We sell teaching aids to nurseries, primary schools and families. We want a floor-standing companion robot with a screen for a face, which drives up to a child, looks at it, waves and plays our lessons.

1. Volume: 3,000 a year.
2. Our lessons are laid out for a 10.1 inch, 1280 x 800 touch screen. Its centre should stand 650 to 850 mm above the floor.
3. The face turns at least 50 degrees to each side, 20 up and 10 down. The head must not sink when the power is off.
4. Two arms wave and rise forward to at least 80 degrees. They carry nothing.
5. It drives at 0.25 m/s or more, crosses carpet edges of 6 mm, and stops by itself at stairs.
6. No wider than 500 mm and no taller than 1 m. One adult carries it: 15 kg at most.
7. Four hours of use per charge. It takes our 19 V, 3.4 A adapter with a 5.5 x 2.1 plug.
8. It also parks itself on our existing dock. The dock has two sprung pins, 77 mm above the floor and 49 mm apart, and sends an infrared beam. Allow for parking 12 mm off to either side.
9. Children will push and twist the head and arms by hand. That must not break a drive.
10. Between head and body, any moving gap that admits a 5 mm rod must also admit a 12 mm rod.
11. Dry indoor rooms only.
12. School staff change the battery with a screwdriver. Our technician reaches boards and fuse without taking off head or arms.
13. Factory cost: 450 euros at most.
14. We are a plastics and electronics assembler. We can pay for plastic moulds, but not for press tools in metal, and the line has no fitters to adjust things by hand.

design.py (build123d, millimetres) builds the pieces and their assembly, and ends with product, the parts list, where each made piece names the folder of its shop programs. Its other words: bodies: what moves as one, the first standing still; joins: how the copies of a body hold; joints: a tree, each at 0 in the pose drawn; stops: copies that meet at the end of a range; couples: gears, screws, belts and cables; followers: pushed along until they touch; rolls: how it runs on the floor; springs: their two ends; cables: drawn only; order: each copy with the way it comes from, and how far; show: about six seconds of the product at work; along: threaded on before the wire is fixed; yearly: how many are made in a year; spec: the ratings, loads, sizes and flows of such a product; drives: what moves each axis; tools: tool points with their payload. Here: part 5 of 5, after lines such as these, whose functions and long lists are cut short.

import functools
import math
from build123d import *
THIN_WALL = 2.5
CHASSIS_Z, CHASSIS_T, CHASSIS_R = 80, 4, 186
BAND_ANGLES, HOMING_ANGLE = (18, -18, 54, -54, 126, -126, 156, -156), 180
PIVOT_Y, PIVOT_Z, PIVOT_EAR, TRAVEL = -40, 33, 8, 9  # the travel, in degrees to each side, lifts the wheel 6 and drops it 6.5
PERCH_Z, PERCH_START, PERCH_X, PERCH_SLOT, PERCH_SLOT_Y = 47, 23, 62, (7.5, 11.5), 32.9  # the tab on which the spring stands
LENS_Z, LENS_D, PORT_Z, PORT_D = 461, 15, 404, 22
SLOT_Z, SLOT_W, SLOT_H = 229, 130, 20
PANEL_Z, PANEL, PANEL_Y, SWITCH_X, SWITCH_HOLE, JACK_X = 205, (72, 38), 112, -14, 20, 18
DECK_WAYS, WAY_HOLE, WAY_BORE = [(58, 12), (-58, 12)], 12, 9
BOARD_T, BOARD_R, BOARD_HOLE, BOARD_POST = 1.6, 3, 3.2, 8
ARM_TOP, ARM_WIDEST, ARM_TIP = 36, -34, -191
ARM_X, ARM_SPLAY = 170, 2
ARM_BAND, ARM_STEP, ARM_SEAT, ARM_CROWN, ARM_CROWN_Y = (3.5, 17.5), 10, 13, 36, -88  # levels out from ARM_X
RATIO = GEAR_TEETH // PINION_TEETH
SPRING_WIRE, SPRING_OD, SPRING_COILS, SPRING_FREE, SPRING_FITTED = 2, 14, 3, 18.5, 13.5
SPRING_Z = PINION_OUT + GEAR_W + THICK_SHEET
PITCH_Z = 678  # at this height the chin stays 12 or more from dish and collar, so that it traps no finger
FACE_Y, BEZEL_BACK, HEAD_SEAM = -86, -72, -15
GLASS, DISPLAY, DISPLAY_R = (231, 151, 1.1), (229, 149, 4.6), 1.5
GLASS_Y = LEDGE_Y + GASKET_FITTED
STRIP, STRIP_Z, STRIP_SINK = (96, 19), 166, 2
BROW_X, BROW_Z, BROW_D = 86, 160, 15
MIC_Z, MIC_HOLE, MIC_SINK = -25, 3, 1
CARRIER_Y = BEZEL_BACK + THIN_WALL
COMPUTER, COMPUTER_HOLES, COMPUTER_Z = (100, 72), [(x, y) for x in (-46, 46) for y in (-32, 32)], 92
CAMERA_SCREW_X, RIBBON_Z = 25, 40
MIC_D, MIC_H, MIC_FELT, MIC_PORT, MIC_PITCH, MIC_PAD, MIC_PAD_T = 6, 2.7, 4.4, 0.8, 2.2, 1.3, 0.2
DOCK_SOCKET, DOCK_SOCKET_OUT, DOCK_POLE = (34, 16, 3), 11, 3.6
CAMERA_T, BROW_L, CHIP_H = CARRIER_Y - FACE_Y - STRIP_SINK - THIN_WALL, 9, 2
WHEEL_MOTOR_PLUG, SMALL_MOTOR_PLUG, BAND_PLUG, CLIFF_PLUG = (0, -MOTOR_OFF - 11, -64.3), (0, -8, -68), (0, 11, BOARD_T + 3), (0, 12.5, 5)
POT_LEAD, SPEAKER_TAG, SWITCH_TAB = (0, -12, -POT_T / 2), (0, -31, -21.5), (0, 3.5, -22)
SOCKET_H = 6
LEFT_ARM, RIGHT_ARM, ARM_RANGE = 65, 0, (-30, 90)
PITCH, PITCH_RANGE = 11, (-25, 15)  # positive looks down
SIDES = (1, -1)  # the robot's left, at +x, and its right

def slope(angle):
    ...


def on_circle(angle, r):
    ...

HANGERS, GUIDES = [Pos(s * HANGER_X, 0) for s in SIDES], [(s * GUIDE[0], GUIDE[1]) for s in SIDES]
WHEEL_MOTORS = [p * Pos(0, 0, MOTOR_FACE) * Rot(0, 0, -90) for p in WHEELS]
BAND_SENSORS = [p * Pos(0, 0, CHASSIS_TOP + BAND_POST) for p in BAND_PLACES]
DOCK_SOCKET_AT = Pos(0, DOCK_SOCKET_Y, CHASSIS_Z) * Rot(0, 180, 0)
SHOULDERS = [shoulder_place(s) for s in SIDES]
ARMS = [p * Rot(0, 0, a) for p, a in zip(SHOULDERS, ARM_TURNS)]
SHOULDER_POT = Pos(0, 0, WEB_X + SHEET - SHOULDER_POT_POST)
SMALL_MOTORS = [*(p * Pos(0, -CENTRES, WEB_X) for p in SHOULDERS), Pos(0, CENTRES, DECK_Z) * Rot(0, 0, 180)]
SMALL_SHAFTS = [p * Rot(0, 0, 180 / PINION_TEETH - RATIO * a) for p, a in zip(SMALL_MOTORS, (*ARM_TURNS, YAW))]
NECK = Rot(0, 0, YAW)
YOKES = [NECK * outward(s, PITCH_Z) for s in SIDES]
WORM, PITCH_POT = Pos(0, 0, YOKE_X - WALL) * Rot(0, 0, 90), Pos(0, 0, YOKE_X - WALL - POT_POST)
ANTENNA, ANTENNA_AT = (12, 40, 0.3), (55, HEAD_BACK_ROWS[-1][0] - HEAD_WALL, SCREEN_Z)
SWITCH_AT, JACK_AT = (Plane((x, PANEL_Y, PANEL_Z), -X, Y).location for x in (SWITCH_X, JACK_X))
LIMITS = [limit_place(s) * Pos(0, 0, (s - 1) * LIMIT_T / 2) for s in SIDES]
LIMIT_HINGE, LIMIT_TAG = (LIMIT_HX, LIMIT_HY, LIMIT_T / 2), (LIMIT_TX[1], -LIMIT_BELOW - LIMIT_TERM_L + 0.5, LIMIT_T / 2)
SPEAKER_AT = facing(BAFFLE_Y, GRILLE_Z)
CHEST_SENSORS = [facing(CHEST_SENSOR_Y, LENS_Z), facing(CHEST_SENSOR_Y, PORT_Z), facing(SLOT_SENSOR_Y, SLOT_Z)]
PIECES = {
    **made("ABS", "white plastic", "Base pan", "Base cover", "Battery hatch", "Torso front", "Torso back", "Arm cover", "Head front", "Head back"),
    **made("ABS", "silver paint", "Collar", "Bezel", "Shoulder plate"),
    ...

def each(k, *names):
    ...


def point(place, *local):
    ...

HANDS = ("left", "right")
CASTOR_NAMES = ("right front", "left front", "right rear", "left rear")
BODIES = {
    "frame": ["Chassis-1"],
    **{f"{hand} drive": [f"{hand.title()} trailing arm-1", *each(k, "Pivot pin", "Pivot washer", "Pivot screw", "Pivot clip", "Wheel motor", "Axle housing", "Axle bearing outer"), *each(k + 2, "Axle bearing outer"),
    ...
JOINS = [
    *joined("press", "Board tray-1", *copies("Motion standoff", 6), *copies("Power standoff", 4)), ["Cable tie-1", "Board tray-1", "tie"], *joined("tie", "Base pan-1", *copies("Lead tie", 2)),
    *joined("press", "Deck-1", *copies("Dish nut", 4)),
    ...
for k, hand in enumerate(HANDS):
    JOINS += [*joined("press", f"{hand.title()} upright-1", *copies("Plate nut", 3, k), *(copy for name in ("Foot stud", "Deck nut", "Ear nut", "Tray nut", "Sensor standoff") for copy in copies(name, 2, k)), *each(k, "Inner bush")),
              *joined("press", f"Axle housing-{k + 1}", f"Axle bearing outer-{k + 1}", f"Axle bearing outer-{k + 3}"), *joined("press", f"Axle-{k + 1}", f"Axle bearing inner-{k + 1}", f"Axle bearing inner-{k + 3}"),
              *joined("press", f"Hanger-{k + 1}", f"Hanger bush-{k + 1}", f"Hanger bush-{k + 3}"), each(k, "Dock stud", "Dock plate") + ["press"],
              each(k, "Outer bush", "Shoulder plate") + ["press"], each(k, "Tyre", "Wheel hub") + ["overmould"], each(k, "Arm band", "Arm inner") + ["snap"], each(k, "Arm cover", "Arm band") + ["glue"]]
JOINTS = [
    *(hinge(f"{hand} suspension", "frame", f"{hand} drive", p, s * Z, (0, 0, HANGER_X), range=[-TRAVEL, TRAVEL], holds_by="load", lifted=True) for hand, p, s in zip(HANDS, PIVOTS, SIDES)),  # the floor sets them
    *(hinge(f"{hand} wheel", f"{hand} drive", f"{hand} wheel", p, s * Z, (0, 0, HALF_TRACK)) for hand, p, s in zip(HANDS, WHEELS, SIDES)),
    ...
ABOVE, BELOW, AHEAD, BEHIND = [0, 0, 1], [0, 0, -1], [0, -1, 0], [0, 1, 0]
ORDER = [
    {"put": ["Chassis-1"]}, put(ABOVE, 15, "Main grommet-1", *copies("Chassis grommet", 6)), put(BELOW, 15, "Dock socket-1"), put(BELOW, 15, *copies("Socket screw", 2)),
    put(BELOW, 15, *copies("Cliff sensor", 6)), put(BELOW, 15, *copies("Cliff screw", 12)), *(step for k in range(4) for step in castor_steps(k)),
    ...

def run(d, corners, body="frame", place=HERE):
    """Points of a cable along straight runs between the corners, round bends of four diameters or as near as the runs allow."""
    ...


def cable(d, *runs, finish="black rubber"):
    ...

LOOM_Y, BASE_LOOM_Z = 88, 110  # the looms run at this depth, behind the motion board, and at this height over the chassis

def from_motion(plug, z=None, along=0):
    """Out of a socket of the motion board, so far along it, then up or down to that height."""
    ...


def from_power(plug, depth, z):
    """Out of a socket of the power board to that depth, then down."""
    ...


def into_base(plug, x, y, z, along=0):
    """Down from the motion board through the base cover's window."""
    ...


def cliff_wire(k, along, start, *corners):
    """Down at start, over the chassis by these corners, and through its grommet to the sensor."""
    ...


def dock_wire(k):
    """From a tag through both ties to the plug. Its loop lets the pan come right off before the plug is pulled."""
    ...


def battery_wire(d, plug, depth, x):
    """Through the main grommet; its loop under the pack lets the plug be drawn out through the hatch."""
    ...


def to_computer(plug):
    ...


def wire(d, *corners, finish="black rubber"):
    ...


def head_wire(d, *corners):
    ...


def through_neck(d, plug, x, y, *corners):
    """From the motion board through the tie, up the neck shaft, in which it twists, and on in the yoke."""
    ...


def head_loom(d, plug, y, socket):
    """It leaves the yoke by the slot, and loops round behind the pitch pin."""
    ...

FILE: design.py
# Rails. Battery, 11.1 V (12.6 V charged) and 10 A at most: through the power board's fuse and the rear switch, which cuts all drives, to the motion board's six H-bridges; all motors stalled draw 8.6 A.
#        Adapter, 19 V 3.4 A: from the rear jack or the dock's plates, each behind a diode, to the power board's charger, which gives 3 A up to 12.6 V while the pack's thermistor reads 0 to 45 C,
#        and behind a second diode each, by the feed cable, fused at 2 A, straight to the 5 V converter: on the dock the pack carries no load, so the charge ends, and a flat pack recovers.
#        5 V, 3 A and 4 A at peaks, of which 2.8 and 3.2 are drawn: from the motion board's converter, fed by battery or adapter through a diode each, to computer, amplifier and sensors.
#        The converter runs only while the rear switch is on; it stops when the pack falls to 9.8 V, and starts again at 10.5. 3.3 V, 0.1 A: from its regulator to microcontroller, encoders and potentiometers.
# Each cable is named by its socket. Wheel, shoulder and yaw cables carry a motor from its own H-bridge, and its encoder to the microcontroller; the pitch cable carries the motor only.
# Angle and cliff cables go to analogue inputs, so that a drop of 10 stops the wheels; limit, band, presence, beacon and homing cables go to digital inputs, the range cable to the I2C bus; the speaker hangs on the amplifier.
# The chest's beacon receiver finds the dock; the homing sensor, between the plates, steers while the robot backs onto it.
# The status cable tells the microcontroller of jack, dock and charge: the wheels stand while the jack is live. Sockets of one kind on a board carry the same rails on the same pins.
# No joint has a brake: the worm holds the head. Display, cameras, lamp, microphone and antenna hang on the computer.
CABLES = [
    battery_wire(5, "battery", LOOM_Y + 6, 0), battery_wire(2, "thermistor", LOOM_Y - 8, 6),
    wire(5, *from_power("motion", LOOM_Y + 14, 250), *from_motion("power", 250)[::-1], finish="red rubber"),
    wire(3, *from_power("feed", LOOM_Y + 12, 0)[:2], *((x, LOOM_Y + 12 if y == LOOM_Y else y, z) for x, y, z in from_motion("feed")[::-1]), finish="red rubber"),
    wire(2, *into_base("homing", 0, 34, point(BAND_SENSORS[-1], *BAND_PLUG)[2]), point(BAND_SENSORS[-1], *BAND_PLUG)),
    wire(4, *from_power("switch", LOOM_Y - 2, 245), (40, 40, PANEL_Z + SWITCH_TAB[1]), (SWITCH_X, 40, PANEL_Z + SWITCH_TAB[1]), point(SWITCH_AT, *SWITCH_TAB), finish="red rubber"),
    wire(3.5, *from_power("charger", LOOM_Y - 8, 235), (JACK_X + 35, 60, PANEL_Z), (JACK_X, 60, PANEL_Z), point(JACK_AT, 0, 0, -13), finish="red rubber"),
    wire(2.5, *from_power("status", LOOM_Y - 10, 0)[:2], *((x, min(y, LOOM_Y - 10), z) for x, y, z in from_motion("status")[::-1])),
    wire(3, *from_motion("beacon", 255), (0, -60, SLOT_Z), point(CHEST_SENSORS[2], 0, 0, -BOARD_T - SOCKET_H)),
    wire(3, *from_motion("presence", 418), (40, 20, 418), (0, -70, LENS_Z), point(CHEST_SENSORS[0], 0, 0, -BOARD_T - SOCKET_H)),
    wire(3, *from_motion("range", 412), (-40, 20, 412), (0, -70, PORT_Z), point(CHEST_SENSORS[1], 0, 0, -BOARD_T - SOCKET_H)),
    wire(3, *from_motion("speaker", 255), (-40, 20, 255), point(SPEAKER_AT, 0, SPEAKER_TAG[1] + 0.5, -90), point(SPEAKER_AT, 0, SPEAKER_TAG[1] + 0.5, SPEAKER_TAG[2])),
    wire(4, *from_motion("yaw", 440), point(SMALL_MOTORS[2], *SMALL_MOTOR_PLUG[:2], -105), point(SMALL_MOTORS[2], *SMALL_MOTOR_PLUG)),
    cable(3, through_neck(3, "pitch", 3, -3, (3, -3, 592), (5.5, -6, PITCH_Z - 70), (7, -8, PITCH_Z - 66))),
    cable(2.5, through_neck(2.5, "pitch angle", 3, 3, (3, 3, 589), (-11.5, 0, 606), point(NECK.inverse() * YOKES[1] * PITCH_POT, *POT_LEAD))),
    head_loom(4, "head power", -5, "power"), head_loom(4, "head data", 5, "data"),
    head_wire(0.5, (0, GLASS_Y + GLASS[2] + DISPLAY[2], RIBBON_Z), (0, CARRIER_Y + BOARD_POST + BOARD_T + 1, RIBBON_Z), (0, CARRIER_Y + BOARD_POST + BOARD_T + 1, COMPUTER_Z - COMPUTER[1] / 2)),
    head_wire(3.5, (0, CARRIER_Y, STRIP_Z), (0, to_computer("depth camera")[0][1], STRIP_Z), *to_computer("depth camera")),
    *(head_wire(2, (x, FACE_Y + 2 + BROW_L, BROW_Z), (x, -45, BROW_Z), *to_computer(plug)) for x, plug in ((-BROW_X, "brow camera"), (BROW_X, "lamp"))),
    head_wire(1.5, (0, FACE_Y + THIN_WALL + MIC_H + 0.4, MIC_Z), (0, CARRIER_Y + 5.5, MIC_Z + 12), (0, CARRIER_Y + 5.5, 18), (30, -45, 34), *to_computer("microphone")),
    head_wire(1.2, ANTENNA_AT, (ANTENNA_AT[0], 30, ANTENNA_AT[2]), *to_computer("antenna")),
]
for k, (hand, s) in enumerate(zip(HANDS, SIDES)):
    plug, pot, tag = point(WHEEL_MOTORS[k], *WHEEL_MOTOR_PLUG), point(SHOULDERS[k] * SHOULDER_POT, *POT_LEAD), point(LIMITS[k], *LIMIT_TAG)
    motor, cup = point(SMALL_MOTORS[k], *SMALL_MOTOR_PLUG), point(DOCK_SOCKET_AT, -s * DOCK_POLE, 0, -8)
    for n, (angle, sensor) in enumerate(zip(BAND_ANGLES[k::2], BAND_SENSORS[k::2])):
        band, way, wide = point(sensor, *BAND_PLUG), 1 if n > 1 else -1, n in (1, 2)
        CABLES.append(wire(2, *into_base("band", s * (12 + 10 * wide), way * (32 - 6 * wide), band[2], -s * (1.1 + 2.2 * n)), *([(s * 32, way * 56, band[2])] if wide else []), (*on_circle(angle, 118), band[2]), band))
    CABLES += [
        cable(4, run(4, [*into_base(f"{hand} wheel", s * 4, -6, 160), (s * 4, -6, CHASSIS_Z - 4)]), run(4, [(s * 3, plug[1] + 3, plug[2] + 13), (s * 3, plug[1], plug[2]), plug], f"{hand} drive")),
        cliff_wire(k, -s * 1.2, (s * 30, -12), (s * 38, -78)), cliff_wire(k + 2, -s * 6, (s * 33, 6), (s * 45, 54)), cliff_wire(k + 4, -s * 3.6, (s * 29, 14)),
        dock_wire(k), wire(2.5, *((x + s * 1.5, y, z) for x, y, z in from_power("dock", LOOM_Y - 8, 240)), (s * 5, 24, 185), (s * 5, 24, 135), (*cup[:2], BASE_LOOM_Z), cup, finish="red rubber"),
        wire(4, *from_motion(f"{hand} shoulder", motor[2]), (s * 20, 28, motor[2]), (s * 20, 0, motor[2]), motor),
        wire(2.5, *from_motion(f"{hand} angle", 484), (s * 70, 0, 484), (*pot[:2], 482), pot),
        wire(2.5, *from_motion(f"{hand} limit", 515), (*DECK_WAYS[k], 515), (*DECK_WAYS[k], 568), (*tag[:2], 568), tag),
    ]

product = {
    "name": "Screen-faced companion robot",
    "yearly": 3000,
    "pieces": PIECES,
    "bodies": BODIES,
    "joins": JOINS,
    "joints": JOINTS,
    "stops": [{"joint": f"{hand} suspension", "at": end, "between": [f"{hand.title()} trailing arm-1", stop]} for k, hand in enumerate(HANDS) for end, stop in ((-TRAVEL, f"Buffer-{k + 1}"), (TRAVEL, "Chassis-1"))],
    "couples": [{"follows": f"{name} pinion", "drive": joint, "ratio": -RATIO, "between": [f"Pinion-{k + 1}", gear]}
                for k, (name, joint, gear) in enumerate((("left", "left shoulder", "Shoulder gear-1"), ("right", "right shoulder", "Shoulder gear-2"), ("yaw", "head yaw", "Yaw gear-1")))],
    "followers": [{"joint": f"{hand} limit", "between": [f"Limit lever-{k + 1}", "Yaw gear-1"], "toward": -1} for k, hand in enumerate(HANDS)],
    "drives": [*({"joint": f"{hand} wheel", "by": each(k, "Wheel motor", "Wheel motor shaft"), "rated": 0.5, "peak": 1.6, "speed": 330} for k, hand in enumerate(HANDS)),
               *({"joint": f"{hand} shoulder", "by": each(k, "Gear motor", "Gear motor shaft"), "rated": 0.8, "peak": 1.25, "speed": 60} for k, hand in enumerate(HANDS)),
               {"joint": "head yaw", "by": each(2, "Gear motor", "Gear motor shaft"), "rated": 1, "peak": 1.25, "speed": 60},
               {"joint": "head pitch", "by": each(0, "Pitch gearbox", "Pitch motor shaft"), "rated": 1.5, "peak": 1.85, "speed": 36}],  # at shoulders, yaw and pitch, the peak is where the clutch slips
    "tools": [{"on": f"Arm band-{k + 1}", "at": point(p, 0, ARM_TIP, ARM_X + ARM_STEP - ARM_TIP * slope(ARM_SPLAY)), "payload_kg": 0} for k, p in enumerate(ARMS)],  # the flippers only wave
    "springs": [{"copy": f"Clutch spring-{k + 1}", "from": [f"{name} pinion", point(p, 0, 0, SPRING_Z)], "to": [f"{name} pinion", point(p, 0, 0, SPRING_Z + SPRING_FITTED)]} for k, (name, p) in enumerate(zip((*HANDS, "yaw"), SMALL_SHAFTS))]
    + [{"copy": f"Wheel spring-{k + 1}", "from": [f"{hand} drive", [*at, PERCH_Z]], "to": ["frame", [*at, CHASSIS_Z]]} for k, (hand, at) in enumerate(zip(HANDS, GUIDES))],
    "rolls": {"along": AHEAD, "wheels": [*([f"{hand} wheel", f"Tyre-{k + 1}"] for k, hand in enumerate(HANDS)), *([f"{name} castor roll", f"Castor wheel-{k + 1}"] for k, name in enumerate(CASTOR_NAMES))]},
    "cables": CABLES,
    "order": ORDER,
    "show": [{"move": {"roll": 250, "left shoulder": -LEFT_ARM, "head pitch": -PITCH}, "seconds": 1.4},
             {"move": {"head yaw": 45, "head pitch": -31, "right shoulder": 75}, "seconds": 1.3},
             {"move": {"head yaw": -25, "head pitch": 3, "right shoulder": 5, "left shoulder": 10}, "seconds": 1.4},
             {"move": {"head yaw": 0, "head pitch": -18, "right shoulder": 60, "left shoulder": -50}, "seconds": 1},
             {"move": {"roll": 0, "head pitch": 0, "right shoulder": 0, "left shoulder": 0}, "seconds": 1.3}],
    "spec": {"size": [None, None, 860], "grams": 12000, "volts": 11.1, "watts": 25, "run_hours": 4},
}
